Subject: Concrete mixer for small building sites

Hello,

We hire out equipment to small builders and people doing their own building work. We need an electric concrete mixer with a tilting drum that one person can load, run and empty. We expect to take 3,000 a year.

A batch is 80 litres of wet concrete, shovelled in by hand and mixed for two to three minutes, about five batches an hour. The operator pours into a wheelbarrow on either side of the machine, and the barrow's rim stands 500 mm above the ground. The drum must lock at ten or more angles, including one with the mouth straight down for storage. Tilting a full, running drum should need no more than 200 N at the hand. Releasing the lock should need no more than 100 N while the operator steadies the drum. The machine must not tip over on firm ground with a full drum at any angle.

Power comes from an ordinary earthed 230 V, 50 Hz socket, often through a small generator, so please stay below 1,000 W. After a power cut the mixer must not start again by itself. It works outdoors in rain and is cleaned with gravel, water and a hose, so the electrical parts need at least IP45. Slurry must not leak out of the drum or get into its bearings.

One person has to wheel it across a site. When stowed it must pass a 900 mm gate and fit a bay 1.4 m long and 1.6 m high. Two people lift it into a van, so it should weigh no more than 75 kg empty.

Regards,
Purchasing, site equipment

---

**What 80 litres asks of the machine**

At 2.4 kg per litre a batch weighs 192 kg, so I design for 2,000 N. The drum holds about 188 litres gross (base 5, bowl 90, straight part 63, cone 30), so a batch fills 43 % of it and has room to lift and fall. Mix would cling to a level drum of 311 mm radius at 9.55 × √(9.81/0.311) = 54 rpm. I choose 27.5 rpm, about half of that.

With the drum leaning 43° from upright, 2,000 × sin 43° = 1,360 N acts across its axis. If the blades carry the mix 100 mm off centre, an assumption to be tested, the drum needs 136 N·m, or 390 W at 27.5 rpm. A bought 800 W input motor rated S6 30 % suits this if half its input reaches the drum, which its maker must confirm. Five batches of three minutes are 25 % of an hour.

**Pouring to both sides**

A drum that stays level and empties by reversing needs no tilting gear, but it discharges only at its end. I hang the drum in a U-shaped cradle that turns right round between two posts, so it pours left or right.

The tilt axis stands 1,005 mm high. The mouth's outer edge sweeps a radius of √(215² + 405²) + 6 = 465 mm, so it never comes below 540 mm. That clears the barrow's rim. A cross tube with its top at 529 mm would leave 11 mm, which can crush a hand, so its top lies at 440 mm, for the 100 mm of ISO 13854.

The posts then reach 584 mm above the tube's centre. If one of them alone takes a push of 300 N along the tilt axis, it bends by 1.1 mm without its gusset. The leg is bolted on above the tube, so the post there carries up to 300 × 1.005 = 302 N·m, or 72 MPa.

**Driving a drum that tilts**

A motor and gearbox under the drum's base would be compact. But a 6.5 kg motor 0.4 m from the tilt axis adds 64 × 0.4 / 0.35 = 73 N at the handwheel with the drum level, and its cable winds up as the cradle turns.

I keep the motor on the stand. A ribbed belt drives a shaft lying on the tilt axis, inside the cradle's hollow pivot, so its pinion stays in mesh at every angle. Measured at its cords, the belt gives 226/24.4 = 9.3:1, and 12 teeth on 132 give 11:1, which brings 2,800 rpm down to 27.5. At the ring's 330 mm radius the tooth load is only 136/0.33 = 410 N. Module 5 teeth with 2 mm of backlash tolerate a cast ring and a cradle that sags. The pinion is C45; its hardening isn't in the model yet.

**Carrying the load on one short axle**

The drum turns on two sealed 6007 bearings, 74 mm apart, on a fixed 35 mm C45 axle. For the worst moment I take a full drum lying level, with the load centred on the tilt axis. Batch and drum together are about 2,350 N, acting 296 mm from the cradle's boss. That gives 700 N·m, and 166 MPa in the axle where it enters the boss. The upper bearing takes 2,350 × 287/74 = 9.1 kN against a static rating of 10.2 kN. The pinion's 410 N can add about 1.8 kN when the drum leans to one side. That makes 10.9 kN, over the rating, so the hub must take 6207 bearings, rated 15.3 kN, before release.

The 1.5 mm drum base cannot take this moment at the hub's edge alone, so a 4 mm dished plate spreads it. The stress in the sheet at the plate's edge, reversed at every turn, is still to be worked out. The cradle is 60 × 40 × 2.5 mm tube. As a beam between the posts it sees 2,350 × 860/4 = 505 N·m, or 86 MPa. With the drum level, 1,175 × 332 = 390 N·m of twist joins the bending, and the two make about 93 MPa. Both figures are for the full section; at the boss's hole the welds round the boss must carry the load across, and need their own calculation.

**Tilting and locking**

A handwheel of 350 mm radius turns the cradle directly; one of 270 mm would need 236 N. Its crossbar is 36 × 10 mm, and 300 N on the rim puts 300 × 325/600 = 163 MPa in it. A 40 × 8 mm bar would see 228 MPa. The bar is cranked close to the lock disc, so its arms pass the latch guide at about 40 mm. A bar sloping straight to the rim would all but touch the guide and trap fingers, for which ISO 13854 asks 25 mm. A 3:1 gear would bring the effort well under 200 N, but it adds mass to a machine already at its limit, so I leave it out.

For the lock, a friction brake with two pads would need 110/(2 × 0.071 × 0.2) = 3.9 kN of clamping, on a disc that gets wet and greasy. I use a disc with 15 notches and a sprung latch. The 110 N·m is 1.7 times the torque I expect at the handwheel, to allow for shocks, and puts 1,550 N on the latch.

A hand lever would take one hand off the wheel, so a pedal draws the latch. It moves 14.6 mm: 10 mm out of the notch and 4.6 mm clear. The spring pushes with 86 to 129 N, which is 30 to 46 N at the foot, 130 mm from the pedal's pivot.

**A stand that rolls and does not tip**

Four feet would need a separate trolley. One foot 190 mm wide and two wheels 664 mm apart let the operator lift one end and walk. Under the drum the support reaches (95 + 332)/2 = 213 mm to each side. A 2,000 N batch would have to sit 290 mm off the tilt axis to tip the 733 N machine. The drum's straight part ends 259 mm from that axis, so the batch's centre stays inside.

**Keeping slurry and rain out**

The bowl and cone meet metal to metal at the waist, and a sponge strip lies beside the joint, squeezed from 3 to 2 mm. The cone's skirt hangs over the joint and the back of the ring gear. The hub is closed at its top, so slurry in the drum has no way to the bearings. On the open underside their own seals keep out splashes. When the drum is stowed mouth down this side faces up, and rain can stand on the lower bearing's seal. A V-ring between boss and hub must be added to keep it off.

The motor is open and needs air. A moulded cover seals against a steel back plate, and its only slots are underneath, behind a mesh and a baffle. A no-volt switch drops out when the supply fails.

**Making 3,000 a year**

- **Bowl and cone:** spun from soft DC01 sheet. This needs formers, not large press tools, and asks for generous corner radii and holes drilled afterwards.
- **Ring gear, hub and pivot blocks:** sand-cast iron with draft. The ring's teeth stay as cast; bearing seats are machined.
- **Frame, leg, pedal and brackets:** S235 tube and laser-cut, folded sheet, welded in fixtures and powder coated.
- **Drum axle, shaft, latch and sleeve:** turned.
- **Large pulley:** die-cast aluminium, with a turned rim and bore.
- **Cover, baffle and wheel hubs:** injection-moulded polypropylene.
- **Bought:** motor, capacitor, switch, belt, bearings, clevis, vent mesh, fasteners, cord and plug.

**Putting it together**

The frame, leg and cradle are welded and coated first. Wheels, pedal, rod and latch follow. The pinion shaft goes into the cradle, the pivot blocks slide onto its journals, and the whole cradle drops into the posts. Motor, belt, wiring and cover come next. The drum is built up on its hub and axle, lowered into the cradle and shimmed for gear mesh. The handwheel goes on last; its two bolts sit at unequal distances from the centre, but turned half round it still goes on, 4 mm off centre. It needs a centring spigot, which the model lacks.

**Where it stands against the brief**

- **Batch of 80 litres:** met at the 43° stop, where the lip is about 150 mm above the tilt axis and the drum holds about 135 litres below it. The 77° stop suits part batches only.
- **Five batches an hour:** within the motor's duty on mixing time; heating with loading and pouring included is to be tested.
- **Pouring over a 500 mm barrow, either side:** met, 540 mm at the lowest.
- **Ten locking angles:** met, 15 with one mouth down.
- **200 N to tilt:** not shown yet. With greased pivots I expect up to 51.3 N·m, and tilting against the running pinion adds about 12.5 N·m to one side. Together that is 63.8/0.35 = 182 N at the wheel, too close for an estimate. Dry pivots are worse, so the pull is to be tested with them too. Above 200 N the wheel must grow or be geared.
- **100 N to release:** met at 46 N with the drum steadied. A drum leaning hard on the latch adds friction.
- **Stability:** met by calculation, to be tested.
- **Supply below 1,000 W:** met, 800 W. Starting draws several times the running current, so it is to be tried on your smallest generator.
- **No restart:** met by the switch.
- **IP45:** the 4 is missed until the mesh's ends are fixed, the 5 is to be tested. The 4 means that a 1 mm wire cannot enter. The air slots are 3 mm wide, so a mesh with 0.8 mm openings covers them from inside. The baffle clamps it at the sides and in the middle, but a slanting wire could slip under its two free ends. These must be melted into the cover's floor. With 0.25 mm wire it leaves (0.8/1.05)² = 58 % of their area open, and the motor's heating is to be tested with it. The 5, against water jets, rests on the baffle and gaskets. The plug has no IP rating yet and must be changed for one of at least IP45.
- **Slurry kept in the drum and out of the bearings:** to be tested.
- **Wheeled by one person:** to be tested. The foot end takes up to half the weight, about 370 N, which is heavy on soft ground. Handles reaching out past the foot would ease it and must be added.
- **Stowed size:** met, 752 mm wide, 1,270 mm long and 1,414 mm high.
- **75 kg:** missed by about 0.3 kg once painted. The bare machine comes to 74.8 kg. With a solid ring gear it would be 76.7 kg, so the ring's back has pockets 8 mm deep. The pinion pushes the ring away with 410 × tan 20° = 149 N. As a free beam between two screws the pocketed ring would bend by 0.5 mm, and the teeth engage by 9 mm. Paint on about 5 m², 0.07 mm thick and 1.5 kg per litre, adds 0.5 kg. Tapering the crossbar's arms from 36 mm wide to 20 mm at the rim would save 0.4 kg and leave its highest stress as it is. Only 0.1 kg would then be in hand, less than the larger bearings and handles add, so the frame must be lightened too and the first mixer weighed.

One more weak point remains. The drum has no brake and runs down by friction. The run-down is to be timed, and the motor needs a brake if a hand can reach the blades before they stop.

design.py (build123d, millimetres) builds the pieces and their assembly, and ends with product, the parts list, where each made piece names the folder of its shop programs. Part 1 of 2:

FILE: design.py
"""Tilting-drum concrete mixer, 190 litres. The tilt axis runs along y, from the handwheel to the motor."""
from math import acos, asin, atan, cos, degrees, hypot, isclose, radians, sin, sqrt, tan

from build123d import *


# Sheet and holes. Bends in sheet have an inner radius of one thickness.
sheet_t, thin_t = 3, 2
m4_clear, m5_clear, m6_clear, m8_clear = 4.5, 5.5, 6.6, 9

# Frame
axis_z, pose = 1005, 43  # height of the tilt axis; lean of the drum
post_y, post_w, post_d, post_wall, post_r, post_foot = 430, 50, 40, 2, 4, 385
post_in, post_out = post_y - post_d / 2, post_y + post_d / 2
leg_bolts = (450, 515)  # heights
block_bolts = (44, 90)  # below the tilt axis
cross_d, cross_wall, cross_z = 38, 2, 421  # 100 mm below the mouth's sweep, to keep hands whole
vent_d = 4  # lets the air out in welding
gusset_w, gusset_reach = 60, 135
crush_d, crush_bevel = 12, 1.5  # tubes welded through the posts take the leg bolts' pull

# Leg and wheels
channel_in, channel_top = post_w + 0.6, 542  # leg and socket wrap round the posts
channel_w = channel_in + 2 * sheet_t
channel_back = post_d / 2 + 0.2 + sheet_t
foot_l, foot_w, foot_r, emboss_l, emboss_w, emboss_h, emboss_r = 190, 88, 4, 152, 54, 4, 4
leg_foot, socket_foot = sheet_t + emboss_h, 382
strut_d, strut_wall, strut_top, strut_slope, strut_over = 20, 2, 405, 50, 4
axle_d, axle_wall, axle_l = 22, 2.5, 746
wheel_x, wheel_d, tyre_w = 332, 210, 46
rim_d, rim_w, nave_d, nave_l, hub_wall, hub_ribs = 152, 38, 29, 50, 3, 8
bead_h, bead_w = 1.2, 3  # keys the tyre to the rim
strut_l = (strut_top - wheel_d / 2) / sin(radians(strut_slope))
axle_washer_t, split_pin_hole = 3, 4.2
washer_x = nave_l / 2 + 0.5 + axle_washer_t / 2
split_pins = [s * (wheel_x + k * (nave_l / 2 + 6)) for s in (1, -1) for k in (1, -1)]

# Drum; heights run along its axis from the tilt axis
shell_t, drum_r, drum_phase = 1.5, 311.5, 30  # inside radius; angle of the first blade
base_z, base_r, base_slope, knuckle_r, bowl_taper = -288.5, 93, 10, 40, 1.5
base_bend, doubler_t, doubler_r = 20, 4, 130  # spreads the hub's load into the base
mouth_r, mouth_z, cone_angle, shoulder_r = 215, 405, 36, 40
mouth_tube = 12
flange_r, skirt_r, skirt_h, waist_pcr, waist_screws = 346, 351.5, 13, 337, 6
gasket_t, gasket_gap = 3, 2  # sponge seals, free and squeezed
gasket_in, gasket_w, rebate_r, rebate_run = 318, 6, 325, 3  # the waist seal lies in a rebate of the cone's flange
blade_top_z, blade_foot_r, blade_gap, blade_lip, lip_end = 325, 190, 20, 25, 55
blade_window, blade_windows = (34, 130), [(233, -110), (243, 55)]  # size; radius and height
tab_l, tab_w, tab_hole, tab_slot, seal_t = 60, 40, 24, 4, 1

# Gears: a spur pinion under a crown ring, 11:1
module, ring_teeth, pinion_teeth, pressure_angle, shift = 5, 132, 12, 20, 0.3
ring_in, ring_out, ring_back = 317, 345, 13
pocket_in, pocket_out, pocket_depth, pocket_rib = 322, 340, 8, 24  # pockets in the ring's back save weight
backlash, root_gap, crowning = 2, 2.5, 0.2  # room for the casting's run-out and the cradle's sag
pinion_base, pinion_tip = module * pinion_teeth / 2 * cos(radians(pressure_angle)), module * (pinion_teeth / 2 + 1 + shift)
tooth_half = (3.1416 / 2 + 2 * shift * tan(radians(pressure_angle))) / pinion_teeth + tan(radians(pressure_angle)) - radians(pressure_angle)
ring_tip, ring_root = pinion_tip - 1.8 * module, pinion_tip + root_gap
ring_top = ring_root + ring_back
cone_z = ring_top + shell_t
pinion_y, pinion_w, pinion_l, pinion_hub_d, pin_d, pin_at = 319, 22, 36, 30, 5, 29
guard_r, guard_y, guard_top = 42, 316, 22
guard_step, guard_cheek, shield_top = 347, 37, 50  # close the nip beside and behind the drum's skirt

# Drum bearings: two 6007-2RS C3, 35 x 62 x 14
spindle_d, big_od, big_w, big_gap, collar_d, shim_t = 35, 62, 14, 60, 42, 1
hub_flange_d, hub_flange_t, hub_d, hub_h, hub_pcr, hub_bolts = 180, 12, 74, 107, 80, 8
register_d, register_h = 78, shell_t + doubler_t  # centres the bowl on the hub
big_seat, spindle_seat = big_od - 0.02, spindle_d - 0.02  # N7 grips the turning outer rings; the inner rings slide on g6
big_relief_d, big_ramp, big_float = big_od + 0.4, 5, 0.5  # the bore is relieved between the seats, and the upper bearing floats
spacer_d, spacer_bore = 61, 55
big_low = 8  # lower bearing above the hub's mouth
big_top = big_low + 2 * big_w + big_gap
big_groove_d, big_groove_w, hub_recess_d = 65, 2.15, 54  # DIN 472 groove for 62
hub_z = base_z - shell_t - hub_flange_t
base_hole_d = register_d + 0.4
boss_d, boss_l, thread_d, thread_l, relief_d, relief_l = 48, 64, 24, 45, 19.5, 6
hold_flats, hold_l = 17, 12  # a spanner holds the axle here while its nut is turned
boss_bore, shank_fit = spindle_d + 0.2, spindle_d - 0.05  # the play allows for welding; the nut clamps the axle to the boss's faces
boss_top = hub_z + big_low - 2 * shim_t
shank_l = boss_l + 2 * shim_t - relief_l - 2

# Cradle
cradle_w, cradle_h, cradle_wall, cradle_corner = 60, 40, 2.5, 5
arm_y, cradle_drop, cradle_bend = 380, 332, 200
trunnion_y, trunnion_d, journal_d, trunnion_bore = 357, 50, 45, 30
block_l, block_r, tenon_w, tenon_d, tenon_end = 44, 30, 45.6, 32, 105
block_bore, block_seat, nipple_d, cast_stock = journal_d + 0.4, block_r + 1, 6, 2  # M6 grease nipple, DIN 71412
journal_at = post_y - block_l / 2 - 1 - trunnion_y
journal_end = journal_at + block_l + 2
stub_d, stub_fit, cross_hole, cross_off = 40, 39.95, 8.1, 3  # off centre, so that the flange fits one way only
eye_d, eye_bore, sleeve_head = 53, journal_d + 0.2, 3  # the finished sleeve goes into this eye after welding
eye_l = journal_at - sleeve_head

# Pinion shaft in two 6202-2RS, 15 x 35 x 11
shaft_d, small_od, small_w, shaft_mid_d = 15, 35, 11, 19
sleeve_l, sleeve_lip, small_gap, small_float = 103, 3, 72, 0.2
small_seat, shaft_seat = small_od + 0.02, shaft_d + 0.01  # k5 grips the turning inner rings; the outer rings slide in H7
small_seats = (sleeve_lip, sleeve_lip + small_w + small_gap)
small_top = small_seats[1] + small_w + small_float
small_groove_d, small_groove_w = 37, 1.6  # DIN 472 groove for 35
sleeve_groove_d, sleeve_groove_w = 42.5, 1.85  # DIN 471 groove for 45
shaft_slip, shaft_tap = shaft_d - 0.02, 18
key_w, key_l, key_floor, keyway_top = 5, 32, 4.5, 9.8  # DIN 6885 A 5 x 5 x 32

# Handwheel and tilt lock
flange_l, flange_w, flange_t, flange_cut = 94, 60, 20, 14
disc_bolts = [(0, 34), (0, -38)]  # unequal, so that the handwheel fits one way only
disc_y, disc_d, disc_t, notch_w, notch_depth = trunnion_y + journal_end + flange_t, 152, 6, 10.5, 12
locks = [180] + [s * a for a in (13, pose, 60, 77, 95, 113, 131) for s in (1, -1)]  # store, load, three to mix, three to pour
ring_r, ring_tube, ring_wall, ring_y = 350, 22, 1.5, 538
bar_w, bar_t, bar_flat, bar_knee, bar_bend = 36, 10, 25, 75, 10
dish = ring_y - disc_y - disc_t
latch_y, latch_z, latch_engage = disc_y + disc_t / 2, 830, 10
latch_l = axis_z - disc_d / 2 + latch_engage - latch_z
latch_d, nose_d, nose_l, tail_d, tail_l, latch_tap = 16, 10, 12, 12, 75, 16
guide_z, guide_h, guide_w, guide_d, guide_brace = 845, 67, 32, 41, 50
spring_wire, spring_od, spring_coils, spring_free = 2, 17, 14, 86
spring_l = latch_z + tail_l - guide_z - sheet_t
pedal_z, pedal_l, pedal_top, pedal_tip, pedal_play = 116, 140, 20, 17, 0.7
pedal_w, ear_r, tread_gap = channel_in - 2 * pedal_play, 13, 24  # two ears reach into the leg
pedal_rest, pedal_swing, pivot_hole = 10, 18, 8.4
pedal_arm, half_swing = latch_y - post_y, radians(pedal_swing / 2)
lug_t, lug_rise, lug_wall, lug_foot = 6, 21, 6, 62  # the lug's slot is level at half stroke, lug_rise above the pivot
hook_z = pedal_z + lug_rise / cos(half_swing) + pedal_arm * tan(half_swing)
latch_travel = 2 * pedal_arm * tan(half_swing)
clevis_w, clevis_throat, clevis_l = 16, 16, 32  # DIN 71752 G 8 x 16
rod_d, rod_screwed, rod_thread = 8, 12, 30
rod_z = hook_z + clevis_l - rod_screwed
rod_l = latch_z + rod_screwed - rod_z

# Motor housing; heights from the tilt axis, depths from the back plate
plate_y = post_out + sheet_t + thin_t
housing_w, housing_top, housing_low, top_r, low_r = 272, 136, -300, 70, 30
cover_wall, cover_draft, cover_edge = 3, 4, 10
crown = [(housing_top + 20, 84), (70, 100, 200), (-110, 255, 180), (housing_low - 20, 214)]  # height, depth, radius
plate_lip = 5.5  # the screw bosses stand in the wall, half outside it
screw_boss_d, screw_boss_h, pilot_d, pilot_l = 10, 20, 3.8, 17
cover_screws = [(s * x, y) for s in (1, -1) for x, y in (*[(housing_w / 2, y) for y in (-264, -75, 60)], (50, housing_top))]
mount_w, mount_top, mount_low = 190, -65, -225
motor_drop, bracket_x, neck_hole = 200, 80, 8.8  # square holes for the necks of DIN 603 M8 bolts
mount_bolts, bracket_bolts = [(s * 65, -85) for s in (1, -1)], [(s * bracket_x, -motor_drop) for s in (1, -1)]
plate_hole_d, wiper_d, wiper_bore = 62, 80, journal_d - 0.5  # a rubber ring closes the plate's hole round the sleeve
seam_w = 12  # sponge gasket under the cover's edge
switch_at, switch_face, switch_h, switch_window, switch_screw = (-143, 58), (54, 88), 18, (38, 52), 35
gland_at, gland_hole = (-88, 45), 16.5  # for an M16 gland
vent_w, vent_l, vent_pitch, vent_count, vent_rows = 3, 45, 7.5, 16, (52, 132)  # air out and in, through the underside
baffle_w, baffle_h, baffle_t, baffle_ends, baffle_x = 134, 13, 2, (12, 195), 45  # roofs both rows of slots and parts them
baffle_mid, baffle_pilot, baffle_boss = sum(vent_rows) / 2, 3.4, 8.5
mesh_l, mesh_t = 144, 0.5  # keeps a 1 mm wire out of the slots; the baffle clamps its sides and middle, and its ends are still to be fixed
shroud_r, shroud_t, shroud_z = 70, 1.5, 190  # a rib round the motor's fan end makes it draw from the inlet

# Belt drive and motor
motor_d, motor_l, motor_pcd, spigot_d, motor_shaft_d, motor_shaft_l = 130, 150, 75, 60, 11, 40
bracket_l, bracket_w, bracket_in, bracket_h = 90, 194, 90, 61
bracket_slot, bush_d, bush_l = (-16, 10), 20, 20  # the bracket swings about one bolt, and the other stands in this slot
jack_w, jack_h, jack_z, jack_l = 34, 24, 14, 60  # a tab with an M6 screw that bears on that bolt's bush
belt_at, ribs, rib_pitch, rib_h, belt_back, rib_angle = 32, 10, 2.34, 1.8, 1.7, 40  # section PJ, ISO 9982
small_d, small_l, small_hub_d, small_hub_l, groove_h, set_screw_at = 22, 26, 25, 12, 2.2, 32
large_d, large_w, large_wall, large_hub_d, large_hub_l, spokes, die_stock = 220, 28, 3, 26, 36, 6, 0.25
large_at = plate_y + belt_at - large_hub_l / 2 - pinion_y
shaft_l = large_at + large_hub_l - 1  # short of the hub's end, so that the washer clamps pulley, spacer and inner ring
key_at, pulley_spacer_d, pulley_spacer_wall = large_at + 1 + key_l / 2, 20, 2
capacitor_at, earth_at = (108, -115), (-68, -130)  # the earth stud joins back plate and stand on bare metal

UP = (Align.CENTER, Align.CENTER, Align.MIN)
DOWN = (Align.CENTER, Align.CENTER, Align.MAX)


def outline(corners):
    """A face through corners (u, v), or (u, v, radius) where they are rounded."""
    with BuildSketch() as face:
        with BuildLine():
            Polyline(*[c[:2] for c in corners], close=True)
        make_face()
        for u, v, radius in (c for c in corners if len(c) == 3):
            fillet(face.vertices().sort_by_distance((u, v, 0))[0], radius)
    return face.sketch


def centre_line(corners):
    with BuildLine() as line:
        FilletPolyline(*[c[:2] for c in corners], radius=[c[2] for c in corners[1:-1]])
    return line.wire()


def strip(line, t):
    """The section of a sheet that lies to the right of a line."""
    with BuildSketch() as face:
        with BuildLine():
            add(line)
            offset(amount=t, side=Side.RIGHT)
        make_face()
    return face.sketch


def turned(section):
    """A half section (radius, height), as a face or its corners, revolved about z."""
    with BuildPart() as body:
        with BuildSketch(Plane.XZ):
            add(outline(section) if isinstance(section, list) else section)
        revolve(axis=Axis.Z)
    return body.part


def tube(d, bore, length):
    with BuildPart() as body:
        Cylinder(d / 2, length, align=UP)
        Hole(bore / 2)
    return body.part


def hoop(radius, d, wall):
    with BuildPart() as body:
        Torus(radius, d / 2)
        Torus(radius, d / 2 - wall, mode=Mode.SUBTRACT)
    return body.part


def flange(start, end, leg, t):
    """A flange bent up at right angles from an edge of a plate on z = 0; the plate lies to the edge's left."""
    along = Vector(end) - Vector(start)
    with BuildPart() as body:
        with BuildSketch(Plane(Vector(end), along.cross(Vector(0, 0, 1)), -along)):
            with BuildLine():
                CenterArc((0, 2 * t), t, -90, 90)
                Line((t, 2 * t), (t, leg))
                offset(amount=t, side=Side.RIGHT)
            make_face()
        extrude(amount=along.length, dir=-along)
    return body.part


def at(point, direction):
    return Plane(point, z_dir=direction).location


def polar(radius, count):
    return [(radius * cos(radians(360 * k / count)), radius * sin(radians(360 * k / count))) for k in range(count)]


# ---------------------------------------------------------------- stand
post_l = axis_z - block_seat - post_foot
post_holes = [(z - post_foot, crush_d) for z in leg_bolts] + [(axis_z - below - post_foot, m8_clear) for below in block_bolts]


def make_post():
    with BuildPart() as post:
        with BuildSketch():
            RectangleRounded(post_w, post_d, post_r)
            RectangleRounded(post_w - 2 * post_wall, post_d - 2 * post_wall, post_r - post_wall, mode=Mode.SUBTRACT)
        extrude(amount=post_l)
        for z, d in post_holes:
            with Locations(at((0, 0, z), (1, 0, 0))):
                Hole(d / 2)
        chamfer([e for e in post.edges().filter_by(GeomType.CIRCLE) if isclose(e.radius, crush_d / 2) and abs(e.arc_center.X) > post_w / 2 - 1], crush_bevel)
    return post.part


def make_crush_tube():
    return tube(crush_d, m8_clear, post_w)


def make_cross_tube():
    with BuildPart() as cross:
        add(tube(cross_d, cross_d - 2 * cross_wall, 2 * post_in))
        with Locations(at((0, -cross_d / 2, post_in), (0, 1, 0))):
            Cylinder(vent_d / 2, 4 * cross_wall, mode=Mode.SUBTRACT)
    return cross.part


gusset_l = gusset_reach * sqrt(2) - gusset_w


def make_gusset():
    with BuildPart() as gusset:
        with BuildSketch():
            Trapezoid(gusset_l + gusset_w, gusset_w, 45)
        extrude(amount=sheet_t / 2, both=True)
    return gusset.part


def channel(foot):
    """A channel about a post's centre line, open toward +y, with the two bolt holes."""
    half, bend = channel_w / 2, 2 * sheet_t
    with BuildPart() as body:
        with BuildSketch(Plane.XY.offset(foot)):
            add(strip(centre_line([(half, post_d / 2), (half, -channel_back, bend), (-half, -channel_back, bend), (-half, post_d / 2)]), sheet_t))
        extrude(amount=channel_top - foot, dir=(0, 0, 1))
        with Locations(*[at((0, 0, z), (1, 0, 0)) for z in leg_bolts]):
            Hole(m8_clear / 2)
    return body.part


def make_leg():
    rest, down = radians(pedal_rest), radians(pedal_rest + pedal_swing)
    corner = channel_back - 2 * sheet_t + sqrt(sheet_t ** 2 - (sheet_t - pedal_play) ** 2)
    lintel = pedal_z + ear_r / cos(rest) - corner * tan(rest)
    sill = pedal_z - ear_r / cos(down) - channel_back * tan(down)
    with BuildPart() as leg:
        add(channel(leg_foot))
        with Locations((0, -channel_back, sill)), GridLocations(channel_w, 0, 2, 1):  # the ends of these slots stop the pedal
            Box(5 * sheet_t, 6 * sheet_t, lintel - sill, align=UP, mode=Mode.SUBTRACT)
        with Locations(at((0, 0, pedal_z), (1, 0, 0))):
            Hole(pivot_hole / 2)
    return leg.part


def make_foot():
    with BuildPart() as foot:
        with BuildSketch():
            RectangleRounded(foot_l, foot_w, foot_r)
        extrude(amount=sheet_t)
        for z, mode in ((sheet_t, Mode.ADD), (0, Mode.SUBTRACT)):
            with BuildSketch(Plane.XY.offset(z)):
                RectangleRounded(emboss_l + 2 * emboss_h, emboss_w + 2 * emboss_h, emboss_r + emboss_h)
            extrude(amount=emboss_h, taper=45, mode=mode)
    return foot.part


def make_socket():
    return channel(socket_foot)


axle_way = (cos(radians(strut_slope)), 0, sin(radians(strut_slope)))  # the axle's direction, seen from a strut


def make_strut():
    """Along x from the mitre on the socket to the notch on the axle."""
    with BuildPart() as strut:
        with Locations(at((-strut_d, 0, 0), (1, 0, 0))):
            add(tube(strut_d, strut_d - 2 * strut_wall, strut_l + strut_d + strut_over))
        split(bisect_by=Plane((0, 0, 0), z_dir=axle_way))
        with Locations(at((strut_l, 0, 0), axle_way)):
            Cylinder(axle_d / 2, 6 * strut_d, mode=Mode.SUBTRACT)
    return strut.part


def make_axle():
    with BuildPart() as axle:
        with Locations(at((-axle_l / 2, 0, 0), (1, 0, 0))):
            add(tube(axle_d, axle_d - 2 * axle_wall, axle_l))
        with Locations(*[(x, 0, 0) for x in split_pins]):
            Hole(split_pin_hole / 2)
    return axle.part


def ribbed_wheel(part, count, inner, outer, high, low, t, draft):
    """Adds tapered radial ribs on both sides of a wheel's web."""
    with BuildPart() as rib:
        with BuildSketch():
            with Locations(((inner + outer) / 2, 0)):
                Rectangle(outer - inner, t)
        extrude(amount=high, taper=draft)
        split(bisect_by=Plane((inner, 0, high), z_dir=(low - high, 0, inner - outer)))
        mirror(about=Plane.XY)
    with BuildPart() as wheel:
        add(part)
        with PolarLocations(0, count):
            add(rib.part)
    return wheel.part


def both_sides(half):
    return half + [(c[0], -c[1], *c[2:]) for c in half[-2:0:-1]]


def make_wheel_hub():
    bore, nave, rim = axle_d / 2 + 0.3, nave_d / 2, rim_d / 2
    body = turned(both_sides([
        (bore, 0), (bore + 0.25, nave_l / 2), (nave - 0.3, nave_l / 2), (nave, hub_wall / 2, 1),
        (rim - hub_wall, hub_wall / 2, 1), (rim - hub_wall + 0.4, rim_w / 2), (rim - 0.3, rim_w / 2),
        (rim, bead_w / 2), (rim + bead_h, bead_w / 4), (rim + bead_h, 0)]))
    return ribbed_wheel(body, hub_ribs, nave - 1.5, rim - 2, 8, 2.5, 2, 0.75)


def make_tyre():
    rim, tread = rim_d / 2, wheel_d / 2
    return turned(both_sides([
        (rim + bead_h, 0), (rim + bead_h, bead_w / 4), (rim, bead_w / 2), (rim, rim_w / 2),
        (rim + 4, tyre_w / 2, 4), (tread - 1, tyre_w / 2 - 1, 12), (tread, 0)]))


# ---------------------------------------------------------------- drum
bowl_r = drum_r - (ring_top - base_z) * tan(radians(bowl_taper))


def base_height(r):
    return base_z + (r - base_r) * tan(radians(base_slope))


def bowl_line():
    """The inside of the bowl, from the hub outward."""
    top = ring_top + shell_t
    return centre_line([(base_hole_d / 2, base_z), (base_r, base_z, base_bend), (bowl_r, base_height(bowl_r), knuckle_r), (drum_r, top, 5), (flange_r, top)])


def doubler_line():
    """The doubler's upper face."""
    slope, top = radians(base_slope), base_z + doubler_t
    return centre_line([(base_hole_d / 2, top), (base_r - doubler_t * tan(slope / 2), top, base_bend - doubler_t),
                        (doubler_r - doubler_t * sin(slope), base_height(doubler_r) + doubler_t * cos(slope))])


lip_r = mouth_r - (mouth_tube / 2 + shell_t) * cos(radians(cone_angle))
lip_z = mouth_z - (mouth_tube / 2 + shell_t) * sin(radians(cone_angle))


def cone_radius(z):
    return lip_r + (lip_z - z) * tan(radians(cone_angle))


mouth_cut_d = 2 * (lip_r + shell_t * cos(radians(cone_angle)))
shoulder_z = lip_z - (drum_r - lip_r) / tan(radians(cone_angle))


def cone_line(mouth=((lip_r, lip_z),)):
    """The inside of the cone, from the skirt to the mouth, where the hoop's weld covers the edge."""
    return centre_line([(skirt_r, cone_z - skirt_h), (skirt_r, cone_z, 5), (rebate_r + rebate_run, cone_z, 4.5), (rebate_r, cone_z + gasket_gap, 3),
                        (drum_r, cone_z + gasket_gap, 7), (drum_r, shoulder_z, shoulder_r), *mouth])


# A blade is bolted at two seats on the inside of the drum; z points out through the wall.
top_seat = Plane((cone_radius(blade_top_z), 0, blade_top_z), (0, 1, 0), (cos(radians(cone_angle)), 0, sin(radians(cone_angle))))
low_seat = Plane((blade_foot_r, 0, base_height(blade_foot_r)), (0, 1, 0), (sin(radians(base_slope)), 0, -cos(radians(base_slope))))
blade_seats = [Rot(0, 0, a) * seat.location for seat in (top_seat, low_seat) for a in (0, 180)]
# The flat tabs bear on the curved wall with their edges, and so stand this far off it at the screws.
top_rise, low_rise = [(tab_hole - 2 * sheet_t) ** 2 * seat.z_dir.X / (2 * seat.origin.X - tab_l * abs(seat.z_dir.Z)) for seat in (top_seat, low_seat)]

def make_bowl():
    with BuildPart() as bowl:
        add(turned(strip(bowl_line(), shell_t)))
        with PolarLocations(hub_pcr, hub_bolts), Locations((0, 0, base_z)):
            Cylinder(m8_clear / 2, 10, mode=Mode.SUBTRACT)
        with PolarLocations(waist_pcr, waist_screws), Locations((0, 0, ring_top)):
            Cylinder(m8_clear / 2, 10, mode=Mode.SUBTRACT)
        with Locations(*blade_seats[2:]):
            Cylinder(m8_clear / 2, 10, mode=Mode.SUBTRACT)
    return bowl.part


def make_base_doubler():
    with BuildPart() as doubler:
        add(turned(strip(doubler_line(), doubler_t)))
        with PolarLocations(hub_pcr, hub_bolts):
            Hole(m8_clear / 2, -2 * base_z)
    return doubler.part


def make_cone():
    with BuildPart() as cone:
        add(turned(strip(cone_line(), shell_t)))
        Hole(mouth_cut_d / 2)
        with PolarLocations(waist_pcr, waist_screws), Locations((0, 0, cone_z)):
            Cylinder(m8_clear / 2, 10, mode=Mode.SUBTRACT)
        with Locations(*blade_seats[:2]):
            Cylinder(m8_clear / 2, 10, mode=Mode.SUBTRACT)
    return cone.part


def make_mouth_ring():
    return hoop(mouth_r, mouth_tube, shell_t)

def make_blade():
    """Lies in a radial plane of the drum: x is the radius, y the height. A lip stiffens its inner edge."""
    tabs = [[(p.X, p.Z) for p in (seat.from_local_coords((0, s * tab_l / 2, -rise - 2 * sheet_t)) for s in (-1, 1))]
            for seat, rise in ((low_seat, low_rise), (top_seat, top_rise))]
    outer, chord = bowl_r - blade_gap, Edge.make_line(tabs[1][1], tabs[0][0])
    lip = [chord.position_at(d, PositionMode.LENGTH) for d in (lip_end, chord.length - lip_end)]
    with BuildPart() as blade:
        with BuildSketch():
            add(outline([*tabs[0], (outer, base_z + 100, 30), (outer, shoulder_z, 30), *tabs[1]]))
            with Locations(*blade_windows):
                RectangleRounded(*blade_window, 12, mode=Mode.SUBTRACT)
        extrude(amount=sheet_t, dir=(0, 0, 1))
        for edge, leg in ((tabs[0], tab_w), (tabs[1], tab_w), (lip, blade_lip)):
            add(flange(*edge, leg, sheet_t))
        with BuildSketch(*[Plane(blade_place.inverse() * seat.location) for seat in (low_seat, top_seat)]):
            SlotCenterToCenter(tab_slot, m8_clear, rotation=90)  # takes up the scatter of the two shells
        extrude(amount=2 * sheet_t, both=True, mode=Mode.SUBTRACT)
    return blade.part


blade_place = Pos(0, tab_hole, 0) * Rot(90, 0, 0)


def ring_gap(r):
    """A tooth gap at radius r: the rack that rolls with the pinion there, so the flanks lean more toward the rim. They are crowned."""
    roll = r * pinion_teeth / ring_teeth
    angle = acos(pinion_base / roll)
    play = backlash / 2 + crowning * ((r - pinion_y) / (pinion_w / 2) - 1) ** 2
    mouth, root = [roll * (tooth_half - tan(angle) + angle) + (roll - z) * tan(angle) + play for z in (ring_tip - 0.5, ring_root)]
    return outline([(mouth, ring_tip - 0.5), (root, ring_root, 1.5), (-root, ring_root, 1.5), (-mouth, ring_tip - 0.5)])


def ring_pockets():
    """Six pockets, open at the ring's back; the ribs between them take the waist screws."""
    floor = ring_top - pocket_depth
    with BuildPart() as pockets:
        add(turned([(pocket_in, ring_top), (pocket_in + 0.4, floor), (pocket_out - 0.4, floor), (pocket_out, ring_top)]))
        with BuildSketch(Plane.XY.offset(floor)):
            with PolarLocations(waist_pcr, waist_screws):
                Rectangle(40, pocket_rib)
        extrude(amount=pocket_depth, taper=3, mode=Mode.SUBTRACT)
    return pockets.part


def ring_casting():
    """A face gear, teeth down; the pinion's axis crosses at z = 0."""
    with BuildPart() as gap:
        for r in (ring_in - 0.5, ring_in + 8, ring_out - 10, ring_out + 0.5):
            with BuildSketch(Plane.YZ.offset(r)):
                add(ring_gap(r))
        loft()
    with BuildPart() as ring:
        add(turned([(ring_in + 0.8, ring_tip), (ring_out - 5, ring_tip), (ring_out - 0.8, ring_tip + 2), (ring_out, ring_top), (ring_in, ring_top)]))
        add(ring_pockets(), mode=Mode.SUBTRACT)
        with PolarLocations(0, ring_teeth, 180 / ring_teeth):
            add(gap.part, mode=Mode.SUBTRACT)
    return ring.part


ring_tap, ring_drill = 15, 17


def tapped_hole(d, pitch, thread, drilled):
    """A blind tapped hole down from z = 0, with the drill's point."""
    core = round(d - pitch + 0.01, 1) / 2
    return turned([(0, 0), (0, -drilled - 0.6 * core), (core, -drilled), (core, -thread), (d / 2, -thread), (d / 2, 0)])


def make_ring_gear():
    with BuildPart() as ring:
        add(ring_casting())
        with PolarLocations(waist_pcr, waist_screws), Locations((0, 0, ring_top)):
            add(tapped_hole(8, 1.25, ring_tap, ring_drill), mode=Mode.SUBTRACT)
    return ring.part


hub_floor = big_top + 4


big_relief = [(big_seat, big_low + big_w + 1), (big_relief_d, big_low + big_w + 1 + big_ramp),
              (big_relief_d, big_top - big_w - 1 - big_ramp), (big_seat, big_top - big_w - 1)]


def make_drum_hub():
    seat, groove, register = big_seat / 2, big_groove_d / 2, hub_flange_t + register_h
    with BuildPart() as hub:
        add(turned([
            (seat + 1, 0), (hub_flange_d / 2, 0), (hub_flange_d / 2, hub_flange_t), (register_d / 2, hub_flange_t), (register_d / 2, register),
            (hub_d / 2, register + register_d - hub_d), (hub_d / 2, hub_h - 3), (hub_d / 2 - 3, hub_h), (0, hub_h), (0, hub_floor),
            (hub_recess_d / 2 - 0.2, hub_floor, 2), (hub_recess_d / 2, big_top), (seat, big_top), *[(d / 2, z) for d, z in big_relief[::-1]],
            (seat, big_low), (groove, big_low), (groove, big_low - big_groove_w), (seat, big_low - big_groove_w), (seat, 1)]))
        with PolarLocations(hub_pcr, hub_bolts):
            Hole(4)  # M8
    return hub.part


def make_bearing_spacer():
    return tube(spacer_d, spacer_bore, big_gap)


def make_drum_axle():
    """z = 0 at the underside of the lower bearing."""
    r, fit, top, end = spindle_seat / 2, shank_fit / 2, 2 * big_w + big_gap, -shank_l - thread_l
    with BuildPart() as axle:
        with Locations((0, 0, end - hold_l)):
            add(hexagon(hold_flats, hold_l))
        add(turned([
            (0, end), (thread_d / 2 - 2, end), (thread_d / 2, end + 2), (thread_d / 2, -shank_l - relief_l), (relief_d / 2, -shank_l - relief_l),
            (relief_d / 2, -shank_l), (fit - 1, -shank_l), (fit, -shank_l + 1), (fit, -0.5), (r, 0), (r, big_w), (collar_d / 2, big_w),
            (collar_d / 2, top - big_w - big_float), (r, top - big_w - big_float), (r, top), (r - 1, top + 1), (0, top + 1)]))
    return axle.part


# ---------------------------------------------------------------- cradle
def make_cradle():
    with BuildPart() as cradle:
        with BuildLine(Plane.YZ):
            FilletPolyline((-arm_y, 0), (-arm_y, -cradle_drop), (arm_y, -cradle_drop), (arm_y, 0), radius=cradle_bend)
        with BuildSketch(Plane.XY.shift_origin((0, -arm_y))):
            RectangleRounded(cradle_w, cradle_h, cradle_corner)
            RectangleRounded(cradle_w - 2 * cradle_wall, cradle_h - 2 * cradle_wall, cradle_corner - cradle_wall, mode=Mode.SUBTRACT)
        sweep()
        for y, d in ((-arm_y, trunnion_d), (arm_y, eye_d)):
            with Locations(at((0, y, 0), (0, 1, 0))):
                Cylinder(d / 2, 2 * cradle_h, mode=Mode.SUBTRACT)
        with Locations((0, 0, -cradle_drop)):
            Hole(boss_d / 2)
    return cradle.part


def make_axle_boss():
    with BuildPart() as boss:
        add(tube(boss_d, boss_bore, boss_l))
        chamfer(boss.edges().filter_by(GeomType.CIRCLE), 0.5)
    return boss.part


trunnion_l = journal_end + flange_t - 1


def make_trunnion():
    with BuildPart() as trunnion:
        add(turned([
            (trunnion_bore / 2, 0), (trunnion_d / 2, 0), (trunnion_d / 2, journal_at), (journal_d / 2, journal_at), (journal_d / 2, journal_end - 0.5),
            (journal_d / 2 - 0.5, journal_end), (stub_fit / 2, journal_end), (stub_fit / 2, trunnion_l - 1), (stub_fit / 2 - 1, trunnion_l),
            (trunnion_bore / 2, trunnion_l)]))
        with Locations(at((0, cross_off, journal_end + flange_t / 2), (1, 0, 0))):
            Hole(cross_hole / 2)
    return trunnion.part


def make_sleeve_eye():
    return tube(eye_d, eye_bore, eye_l)


def make_sleeve():
    out, seat = journal_d / 2, small_seat / 2
    groove_end, clip_end = journal_end + sleeve_groove_w, small_top + small_groove_w
    return turned([
        (trunnion_bore / 2, 0), (trunnion_d / 2, 0), (trunnion_d / 2, sleeve_head), (out, sleeve_head), (out, journal_end),
        (sleeve_groove_d / 2, journal_end), (sleeve_groove_d / 2, groove_end), (out, groove_end), (out, sleeve_l - 1), (out - 1, sleeve_l),
        (seat + 0.5, sleeve_l), (seat, sleeve_l - 0.5), (seat, clip_end), (small_groove_d / 2, clip_end), (small_groove_d / 2, small_top),
        (seat, small_top), (seat, sleeve_lip), (trunnion_bore / 2, sleeve_lip)])


shield_y = arm_y - cradle_h / 2 - thin_t


def make_pinion_guard():
    with BuildPart() as guard:
        with BuildSketch():
            with BuildLine():
                Line((-guard_r, guard_cheek), (-guard_r, 0))
                CenterArc((0, 0), guard_r, 180, 180)
                Line((guard_r, 0), (guard_r, guard_cheek))
                offset(amount=thin_t, side=Side.RIGHT)
            make_face()
        extrude(amount=shield_y - guard_y, dir=(0, 0, 1))
        with Locations((0, guard_top, 0)):  # the ring gear passes here
            Box(4 * guard_r, guard_cheek, guard_step - guard_y, align=(Align.CENTER, Align.MIN, Align.MIN), mode=Mode.SUBTRACT)
    return guard.part


def make_nip_shield():
    r = guard_r + 2 * thin_t
    with BuildPart() as shield:
        with BuildSketch():
            Circle(r)
            add(outline([(-r, 0), (r, 0), (r, shield_top, 6), (-r, shield_top, 6)]))
            Circle(trunnion_d / 2 + 0.3, mode=Mode.SUBTRACT)
        extrude(amount=thin_t)
    return shield.part


def block_casting():
    """Bore along z, tenon toward -y; drafted from the middle."""
    with BuildPart() as block:
        with BuildSketch():
            add(outline([(-block_r, -block_r, 2), (block_r, -block_r, 2), (block_r, 0), (-block_r, 0)]))
            Circle(block_r)
        extrude(amount=block_l / 2 + cast_stock, taper=1.2, dir=(0, 0, 1))
        with BuildSketch():
            with Locations((0, -tenon_end)):
                RectangleRounded(tenon_w + 2 * cast_stock, tenon_end - block_r + 4, 3, align=(Align.CENTER, Align.MIN))
        extrude(amount=tenon_d / 2, taper=1.2)
        with BuildSketch():
            Circle(journal_d / 2 - cast_stock - 1)
            with Locations((0, -sum(block_bolts) / 2)):
                RectangleRounded(tenon_w - 16, 26, 5)
        extrude(amount=block_l, taper=-2, mode=Mode.SUBTRACT)
        mirror(about=Plane.XY)
    return block.part


def make_pivot_block():
    with BuildPart() as block:
        add(block_casting())
        Box(4 * tenon_end, 4 * tenon_end, block_l, mode=Mode.INTERSECT)
        with Locations((0, -block_seat, 0)), GridLocations(tenon_w + 10, 0, 2, 1):  # the tenon's cheeks and seat are milled
            Box(10, tenon_end, block_l, align=(Align.CENTER, Align.MAX, Align.CENTER), mode=Mode.SUBTRACT)
        Hole(block_bore / 2)
        with Locations(*[at((0, -below, 0), (1, 0, 0)) for below in block_bolts]):
            Hole(m8_clear / 2)
        with Locations(at((block_r, 0, 0), (1, 0, 0))):
            Cylinder(nipple_d / 2, block_r, mode=Mode.SUBTRACT)
    return block.part


def make_pinion():
    """Involute teeth, one of them on +x."""
    base, tip, root = pinion_base, pinion_tip, pinion_tip - 2.25 * module
    rolls = [sqrt((tip / base) ** 2 - 1) * k / 6 for k in range(7)]
    flank = [Vector(base, -base * t).rotate(Axis.Z, degrees(t - tooth_half)) for t in rolls]
    with BuildSketch() as tooth:
        with BuildLine():
            Line((0, 0), flank[0])
            Spline(*flank)
            RadiusArc(flank[-1], (tip, 0), -tip)
            mirror(about=Plane.XZ)
        make_face()
    with BuildPart() as pinion:
        with BuildSketch() as teeth:
            Circle(root)
            with PolarLocations(0, pinion_teeth):
                add(tooth.sketch)
            fillet([v for v in teeth.vertices() if abs(hypot(v.X, v.Y) - root) < 0.01], 0.4 * module)
        extrude(amount=pinion_w, dir=(0, 0, 1))
        add(turned([(0, 0), (pinion_hub_d / 2 + 2, 0), (pinion_hub_d / 2 + 2, pinion_w), (pinion_hub_d / 2, pinion_w, 1), (pinion_hub_d / 2, pinion_l), (0, pinion_l)]))
        Hole(shaft_d / 2)
        with Locations(at((0, 0, pin_at), (0, 1, 0))):
            Hole(pin_d / 2)
    return pinion.part


seat_1, seat_2 = [trunnion_y + z - pinion_y for z in small_seats]
pulley_spacer_l = large_at - seat_2 - small_w


def key():
    """As it lies in the pinion shaft."""
    with BuildPart() as body:
        with BuildSketch(Plane.YZ.offset(key_floor)):
            with Locations((0, key_at)):
                SlotOverall(key_l, key_w, rotation=90)
        extrude(amount=key_w)
    return body.part


def make_pulley_spacer():
    return tube(pulley_spacer_d, pulley_spacer_d - 2 * pulley_spacer_wall, pulley_spacer_l)


def make_pinion_shaft():
    r, slip, mid = shaft_seat / 2, shaft_slip / 2, shaft_mid_d / 2
    with BuildPart() as shaft:
        add(turned([
            (0, 0), (slip - 1, 0), (slip, 1), (slip, seat_1 - 0.5), (r, seat_1), (r, seat_1 + small_w), (mid, seat_1 + small_w), (mid, seat_2),
            (r, seat_2), (r, seat_2 + small_w), (slip, seat_2 + small_w + 0.5), (slip, shaft_l - 1), (slip - 1, shaft_l), (0, shaft_l)]))
        add(key(), mode=Mode.SUBTRACT)
        with Locations((0, 0, shaft_l)):
            add(tapped_hole(6, 1, shaft_tap, shaft_tap + 3), mode=Mode.SUBTRACT)
        with Locations(at((0, 0, pin_at), (0, 1, 0))):
            Hole(pin_d / 2)
    return shaft.part


# ---------------------------------------------------------------- handwheel and lock
flange_corners = [(sx * x, sy * y) for sx, sy, way in ((1, 1, 1), (-1, 1, -1), (-1, -1, 1), (1, -1, -1))
                  for x, y in ((flange_w / 2, flange_l / 2 - flange_cut), (flange_w / 2 - flange_cut, flange_l / 2))[::way]]


def make_wheel_flange():
    with BuildPart() as plate:
        with BuildSketch():
            add(outline(flange_corners))
        extrude(amount=flange_t)
        Hole(stub_d / 2)
        with Locations(*disc_bolts):
            Hole(4)  # M8
        with Locations(at((0, cross_off, flange_t / 2), (1, 0, 0))):
            Hole(cross_hole / 2)
    return plate.part


def make_lock_disc():
    with BuildPart() as disc:
        with BuildSketch():
            Circle(disc_d / 2)
            with Locations(*[Rot(0, 0, a - 90) * Pos(disc_d / 2, 0) for a in locks]):
                RectangleRounded(2 * notch_depth, notch_w, 1.5, mode=Mode.SUBTRACT)
            with Locations(*disc_bolts):
                Circle(m8_clear / 2, mode=Mode.SUBTRACT)
        extrude(amount=disc_t)
    return disc.part


def make_crossbar():
    """Cranked close to the disc, so that its level arms leave room for fingers at the latch guide."""
    high = dish + bar_t / 2
    end = sqrt(ring_r ** 2 - (bar_w / 2) ** 2) - ring_tube / 2
    with BuildPart() as bar:
        with BuildSketch(Plane.XZ):
            add(strip(centre_line([(-end, high), (-bar_knee, high, 2 * bar_bend), (-bar_flat, bar_t, bar_bend),
                                   (bar_flat, bar_t, bar_bend), (bar_knee, high, 2 * bar_bend), (end, high)]), bar_t))
        extrude(amount=bar_w / 2, both=True)
    return bar.part


def make_handwheel_ring():
    return hoop(ring_r, ring_tube, ring_wall)


def make_latch_guide():
    """The web lies on z = 0, with y up; the flanges reach to the post, and the cheek runs down it as a brace."""
    x, y = guide_w / 2, guide_h - 2 * sheet_t
    with BuildPart() as guide:
        with BuildSketch():
            add(outline([(-x, 2 * sheet_t), (x, 2 * sheet_t), (x, y), (-x, y)]))
        extrude(amount=sheet_t)
        add(flange((-x, 2 * sheet_t), (x, 2 * sheet_t), guide_d, sheet_t))
        add(flange((x, y), (-x, y), guide_d, sheet_t))
        add(flange((-x, y - sheet_t), (-x, 3 * sheet_t), guide_d, sheet_t))
        with BuildSketch(Plane.YZ.offset(-x - 2 * sheet_t)):
            add(outline([(3 * sheet_t, 2 * sheet_t + 2), (3 * sheet_t, guide_d), (-guide_brace, guide_d), (-guide_brace, guide_d - 2 * sheet_t), (0, 2 * sheet_t + 2)]))
        extrude(amount=sheet_t, dir=(1, 0, 0))
        for height, d in ((0, tail_d), (guide_h, latch_d)):
            with Locations(at((0, height, post_out + guide_d - latch_y), (0, 1, 0))):
                Cylinder(d / 2 + 0.25, 4 * sheet_t, mode=Mode.SUBTRACT)
    return guide.part


def make_latch():
    neck = latch_l - nose_l
    with BuildPart() as latch:
        add(turned([
            (0, 0), (tail_d / 2 - 0.5, 0), (tail_d / 2, 0.5), (tail_d / 2, tail_l, 0.5), (latch_d / 2, tail_l), (latch_d / 2, neck - 0.5),
            (latch_d / 2 - 0.5, neck), (nose_d / 2, neck, 0.5), (nose_d / 2, latch_l - 1), (nose_d / 2 - 1, latch_l), (0, latch_l)]))
        with Locations(Rot(180, 0, 0)):
            add(tapped_hole(rod_d, 1.25, latch_tap, latch_tap + 4), mode=Mode.SUBTRACT)
    return latch.part


def make_latch_spring():
    return tube(spring_od, spring_od - 2 * spring_wire, spring_l)


def make_pedal_rod():
    """From the clevis up to the latch; M8 at both ends."""
    with BuildPart() as rod:
        Cylinder(rod_d / 2, rod_l, align=UP)
    return rod.part


def make_pedal():
    """About its pivot; the tread reaches toward -y."""
    half, bend = pedal_w / 2, 2 * sheet_t
    with BuildPart() as pedal:
        with BuildSketch(Plane.XZ.offset(-ear_r)):
            add(strip(centre_line([(-half, -ear_r), (-half, pedal_top, bend), (half, pedal_top, bend), (half, -ear_r)]), sheet_t))
        extrude(amount=pedal_l + ear_r, dir=(0, -1, 0))
        with BuildSketch(Plane.YZ):
            add(outline([(-pedal_l / 3, -ear_r), (-pedal_l, pedal_top - pedal_tip), (-pedal_l, pedal_top),
                         (-tread_gap, pedal_top), (-tread_gap, ear_r), (ear_r, ear_r, 8), (ear_r, -ear_r, 8)]))
        extrude(amount=pedal_w, both=True, mode=Mode.INTERSECT)
        with Locations(at((0, 0, 0), (1, 0, 0))):
            Hole(pivot_hole / 2)
    return pedal.part


def make_pedal_lug():
    """x runs forward from the pedal's pivot, y up. The slot is just as long as the clevis pin's way in it."""
    slot = Rot(0, 0, pedal_rest + pedal_swing / 2) * Pos(pedal_arm / cos(half_swing), lug_rise)
    way, reach = 2 * lug_rise * tan(half_swing) + 0.5, rod_d / 2 + lug_wall
    top, front = slot.position.Y + reach + 2, slot.position.X + way / 2 + reach - 2
    with BuildPart() as lug:
        with BuildSketch():
            add(outline([(tread_gap, pedal_top), (lug_foot, pedal_top), (front, top, reach), (tread_gap, top, reach)]))
            with Locations(slot):
                SlotCenterToCenter(way, rod_d + 0.4, mode=Mode.SUBTRACT)
        extrude(amount=lug_t)
    return lug.part


# ---------------------------------------------------------------- motor housing: y up, z away from the drum
def housing_corners(inset):
    x, top, low = housing_w / 2 - inset, housing_top - inset, housing_low + inset
    return [(-x, low, low_r - inset), (x, low, low_r - inset), (x, top, top_r - inset), (-x, top, top_r - inset)]


def housing_outline(inset=0):
    return outline(housing_corners(inset))


def make_motor_mount():
    with BuildPart() as mount:
        with BuildSketch():
            with Locations((0, (mount_top + mount_low) / 2)):
                RectangleRounded(mount_w, mount_top - mount_low, 10)
            with Locations(*mount_bolts):
                Circle(m8_clear / 2, mode=Mode.SUBTRACT)
            with Locations(*bracket_bolts):
                Rectangle(neck_hole, neck_hole, mode=Mode.SUBTRACT)
            with Locations(earth_at):
                Circle(m5_clear / 2, mode=Mode.SUBTRACT)
        extrude(amount=sheet_t)
    return mount.part

def make_back_plate():
    with BuildPart() as plate:
        with BuildSketch():
            add(housing_outline(-plate_lip))
            Circle(plate_hole_d / 2, mode=Mode.SUBTRACT)
            with Locations(*mount_bolts, capacitor_at):
                Circle(m8_clear / 2, mode=Mode.SUBTRACT)
            with Locations(*bracket_bolts):
                Rectangle(neck_hole, neck_hole, mode=Mode.SUBTRACT)
            with Locations(*cover_screws, earth_at):
                Circle(m5_clear / 2, mode=Mode.SUBTRACT)
        extrude(amount=thin_t)
    return plate.part


def make_cover_gasket():
    with BuildPart() as gasket:
        with BuildSketch():
            add(housing_outline(-plate_lip))
            add(housing_outline(seam_w - plate_lip), mode=Mode.SUBTRACT)
            with Locations(*cover_screws):
                Circle(m5_clear / 2, mode=Mode.SUBTRACT)
        extrude(amount=gasket_t)
    return gasket.part


def make_sleeve_seal():
    return tube(wiper_d, wiper_bore, thin_t)


jack_y = -bracket_l / 2 - 2 * sheet_t
motor_screws = [(sx * motor_pcd / sqrt(8), sy * motor_pcd / sqrt(8)) for sx in (1, -1) for sy in (1, -1)]

def make_motor_bracket():
    """A bridge over the motor pulley. The screw in its tab swings it down to tension the belt."""
    foot, leg, t = bracket_w / 2, bracket_in / 2 + sheet_t, sheet_t
    with BuildPart() as bracket:
        with BuildSketch(Plane.XZ):
            add(strip(centre_line([(-foot, t), (-leg, t, t), (-leg, bracket_h, 2 * t), (leg, bracket_h, 2 * t), (leg, t, t), (foot, t)]), t))
        extrude(amount=bracket_l / 2, both=True)
        with BuildSketch():
            Circle(spigot_d / 2 + 0.2)
            with Locations(*motor_screws):
                Circle(m6_clear / 2)
            with Locations((-bracket_x, 0)):
                Circle(m8_clear / 2)
            with Locations((bracket_x, sum(bracket_slot) / 2)):
                SlotCenterToCenter(bracket_slot[1] - bracket_slot[0], m8_clear + 1, rotation=90)
        extrude(amount=bracket_h, mode=Mode.SUBTRACT)
        add(flange((foot - jack_w, -bracket_l / 2), (foot, -bracket_l / 2), jack_h, t))
        with Locations(at((bracket_x, jack_y, jack_z), (0, 1, 0))):
            Cylinder(3, 4 * t, mode=Mode.SUBTRACT)  # M6
    return bracket.part


rib_places = [(k - (ribs - 1) / 2) * rib_pitch for k in range(ribs)]
rib_half = rib_pitch / 2 - 0.1
rib_slope = tan(radians(rib_angle / 2))


def vees(radius, depth):
    """The flanks of the belt's ribs, or of their grooves, below a radius."""
    return [(radius - d, z + s * (rib_half - d * rib_slope)) for z in rib_places for s, d in ((-1, 0), (-1, depth), (1, depth), (1, 0))]


def make_motor_pulley():
    r, low, top = small_d / 2, -small_l / 2, small_l / 2 + small_hub_l
    with BuildPart() as pulley:
        add(turned([(motor_shaft_d / 2, low), (r - 0.5, low), (r, low + 0.5), *vees(r, groove_h), (r, small_l / 2),
                    (small_hub_d / 2, small_l / 2), (small_hub_d / 2, top), (motor_shaft_d / 2, top)]))
        with Locations(at((0, 0, low + set_screw_at), (0, -1, 0))):
            Cylinder(3, small_hub_d, align=UP, mode=Mode.SUBTRACT)  # M6
    return pulley.part


def pulley_casting():
    rim, web, hub, core = large_d / 2 + die_stock, large_wall / 2, large_hub_d / 2, shaft_d / 2 - die_stock
    body = turned(both_sides([
        (core - 0.55, 0), (core, large_hub_l / 2), (hub - 0.4, large_hub_l / 2), (hub, web, 1.5),
        (rim - large_wall - 0.6, web, 1.5), (rim - large_wall, large_w / 2), (rim, large_w / 2), (rim + 0.35, 0)]))
    with BuildPart() as casting:
        add(ribbed_wheel(body, spokes, hub - 2, rim - 2, 12, 7, large_wall, 2.5))
        with BuildSketch():
            with PolarLocations(0.65 * rim, spokes, 180 / spokes):
                Circle(0.22 * rim)
        extrude(amount=large_w, both=True, taper=-6, mode=Mode.SUBTRACT)
    return casting.part


def make_large_pulley():
    """A plain turned rim, on which the tips of the ribs run, and a keyed bore."""
    with BuildPart() as pulley:
        add(pulley_casting())
        Cylinder(large_d / 2, large_hub_l, mode=Mode.INTERSECT)
        Hole(shaft_d / 2)
        Box(keyway_top, key_w, large_hub_l, align=(Align.MIN, Align.CENTER, Align.CENTER), mode=Mode.SUBTRACT)
    return pulley.part


def hood(inset=0):
    """The cover's outer body; with an inset, the room inside."""
    line = centre_line(crown)
    with BuildPart() as body:
        with BuildSketch():
            add(housing_outline(inset))
        extrude(amount=crown[2][1], taper=cover_draft)
        with BuildSketch(Plane.YZ):
            with BuildLine():
                top = add(line.offset_2d(inset, side=Side.LEFT, closed=False) if inset else line)
                ends = sorted(tuple(v)[:2] for v in Wire(top.edges()).vertices())
                Polyline(ends[0], (ends[0][0], 0), (ends[-1][0], 0), ends[-1])
            make_face()
        extrude(amount=housing_w, both=True, mode=Mode.INTERSECT)
        roof = [f for f in body.faces() if f.normal_at().Z > 0.3]
        fillet([e for f in roof for e in f.edges() if sum(e in g.edges() for g in roof) == 1], cover_edge - inset)
        if not inset:
            with Locations(*cover_screws):
                Cone(screw_boss_d / 2, screw_boss_d / 2 - 0.4, screw_boss_h, align=UP)
    return body.part


lean = radians(cover_draft)
switch_seat = Plane((-housing_w / 2 + switch_at[1] * tan(lean), *switch_at), (sin(lean), 0, cos(lean)), (-cos(lean), 0, sin(lean)))


def underside(x, z):
    return Plane((x, housing_low + z * tan(lean), z), (1, 0, 0), (0, -cos(lean), sin(lean)))


gland_seat, baffle_seat = underside(*gland_at), underside(0, baffle_mid)
baffle_screws = [baffle_seat.location * Pos(s * baffle_x, 0) for s in (1, -1)]


def shroud():
    """An arch that stands on the floor and hangs from the roof."""
    with BuildPart() as rib:
        for r, taper, mode in ((shroud_r + shroud_t, -0.55, Mode.ADD), (shroud_r, 0.55, Mode.SUBTRACT)):
            with BuildSketch(Plane.XY.offset(shroud_z)):
                with Locations((0, -motor_drop - shroud_r)):
                    SlotCenterToCenter(2 * shroud_r, 2 * r, rotation=90)
            extrude(amount=crown[2][1] - shroud_z, taper=taper, mode=mode)
    return rib.part


def cover_room():
    """The inside, less the shroud and the screw bosses, which run out into the leaning walls."""
    with BuildPart() as room:
        add(hood(cover_wall))
        add(shroud(), mode=Mode.SUBTRACT)
        with Locations(*cover_screws):
            Cone(screw_boss_d / 2, screw_boss_d / 2 + 0.5, 50, align=UP, mode=Mode.SUBTRACT)
            Cone(pilot_d / 2, pilot_d / 2 - 0.2, pilot_l, align=UP)
    return room.part


def cover_vents():
    with BuildPart() as vents:
        for z in vent_rows:
            with BuildSketch(Plane.XZ.offset(-underside(0, z - vent_l / 2).origin.Y)):
                with Locations((0, z)), GridLocations(vent_pitch, 0, vent_count, 1):
                    SlotOverall(vent_l, vent_w, rotation=90)
            extrude(amount=-2.5 * cover_wall)
    return vents.part


def switch_opening():
    with BuildPart() as opening:
        with BuildSketch(switch_seat.offset(-cover_wall / 2)):
            RectangleRounded(*switch_window, 2)
            with GridLocations(0, 2 * switch_screw, 1, 2):
                Circle(m4_clear / 2)
        extrude(amount=cover_wall, dir=(-1, 0, 0), both=True)
    return opening.part


def make_cover():
    with BuildPart() as cover:
        add(hood())
        add([cover_room(), cover_vents(), switch_opening()], mode=Mode.SUBTRACT)
        with Locations(gland_seat):
            Cylinder(gland_hole / 2, 4 * cover_wall, mode=Mode.SUBTRACT)
        with Locations(*baffle_screws):
            Cylinder(m4_clear / 2, 4 * cover_wall, mode=Mode.SUBTRACT)
    return cover.part


def make_vent_baffle():
    """The roof lies under z = 0; two side walls and a cross wall reach up to the cover's floor. y runs toward the back plate."""
    ends, wall, high = [baffle_mid - z for z in baffle_ends], 0.75 * baffle_t, baffle_h - baffle_t
    with BuildPart() as baffle:
        with BuildSketch(), Locations((0, sum(ends) / 2)):
            RectangleRounded(baffle_w, ends[0] - ends[1], 1)
        extrude(amount=-baffle_t)
        with BuildSketch():
            Rectangle(baffle_w - 3 * wall, wall)
            with Locations((0, sum(ends) / 2)), GridLocations(baffle_w - 2 * wall, 0, 2, 1):
                Rectangle(wall, ends[0] - ends[1] - 2)
        extrude(amount=high, taper=0.75)
        with GridLocations(2 * baffle_x, 0, 2, 1):
            Cone(baffle_boss / 2, baffle_boss / 2 - 0.2, high, align=UP)
            Cone(baffle_pilot / 2 - 0.1, baffle_pilot / 2, high, align=UP, mode=Mode.SUBTRACT)
    return baffle.part


# ---------------------------------------------------------------- bought parts
HEX = {4: (7, 2.8, 3.2), 5: (8, 3.5, 4.7), 6: (10, 4, 5.2), 8: (13, 5.3, 6.8), 24: (36, 15, 21.5)}  # flats, head, nut


def hexagon(flats, height, bore=0):
    with BuildPart() as body:
        with BuildSketch():
            RegularPolygon(flats / 2, 6, major_radius=False)
        extrude(amount=height)
        if bore:
            Hole(bore / 2)
    return body.part


def bolt(d, length):
    with BuildPart() as body:
        add(hexagon(*HEX[d][:2]))
        Cylinder(d / 2, length, align=DOWN)
    return body.part


def nut(d):
    return hexagon(HEX[d][0], HEX[d][2], d)


def lock_nut(d, height):
    with BuildPart() as body:
        add(nut(d))
        add(tube(0.93 * HEX[d][0], d, height))
    return body.part


def screw(d, length, head_d, head_h):
    return turned([(0, -length), (d / 2, -length), (d / 2, 0), (head_d / 2, 0), (head_d / 2, head_h, 0.7 * head_h), (0, head_h)])


def coach_bolt(length):
    with BuildPart() as body:
        add(screw(8, length, 20, 4.5))
        Box(8.2, 8.2, 4.8, align=DOWN)
    return body.part


def clevis():
    """About its pin, which lies along x."""
    side, fork = clevis_w / 2, clevis_throat + 4
    with BuildPart() as body:
        with BuildSketch(Plane.YZ):
            add(outline([(-side, -10, 6), (side, -10, 6), (side, fork), (-side, fork)]))
        extrude(amount=side, both=True)
        Cylinder(7, clevis_l, align=UP)
        Hole(rod_d / 2)
        with Locations((0, 0, clevis_throat)):
            Box(rod_d, 2 * clevis_w, 2 * clevis_throat, align=DOWN, mode=Mode.SUBTRACT)
        with Locations(at((0, 0, 0), (1, 0, 0))):
            Hole(rod_d / 2)
    return body.part


def clevis_pin():
    """Its head stands on z = 0; the groove takes a DIN 6799 clip."""
    r, groove = rod_d / 2 - 0.03, -clevis_w - 0.2
    return turned([(0, 2), (6, 2), (6, 0), (r, 0), (r, groove), (3, groove), (3, groove - 0.75), (r, groove - 0.75), (r, groove - 3), (0, groove - 3)])


def grease_nipple():
    with BuildPart() as body:
        add(turned([(0, -5.5), (nipple_d / 2, -5.5), (nipple_d / 2, 0), (2.3, 0), (2.3, 5.5), (3.25, 7, 1.5), (2, 9.5), (0, 9.5)]))
        add(hexagon(7, 3))
    return body.part


def circlip(outer, inner, t, gap=6):
    with BuildPart() as clip:
        add(tube(outer, inner, t))
        Box(outer, gap, 3 * t, align=(Align.MIN, Align.CENTER, Align.CENTER), mode=Mode.SUBTRACT)
    return clip.part


def split_pin():
    """Through the axle, its legs spread."""
    leg, eye, low = 0.95, axle_d / 2 + 1, -axle_d / 2 - 1.5
    with BuildPart() as pin:
        with BuildLine(Plane.YZ) as wire:
            FilletPolyline((-6, low - 6), (-leg, low), (-leg, eye), (-4.5, eye + 3.5), (0, eye + 8), (4.5, eye + 3.5), (leg, eye), (leg, low), (6, low - 6), radius=2.2)
        with BuildSketch(wire.wire() ^ 0):
            Circle(0.9)
        sweep()
    return pin.part


def tube_plug(d, wall):
    return turned([(0, -7), (d / 2 - wall + 0.02, -7), (d / 2 - wall + 0.02, 0), (d / 2, 0), (d / 2, 3, 2), (0, 3)])
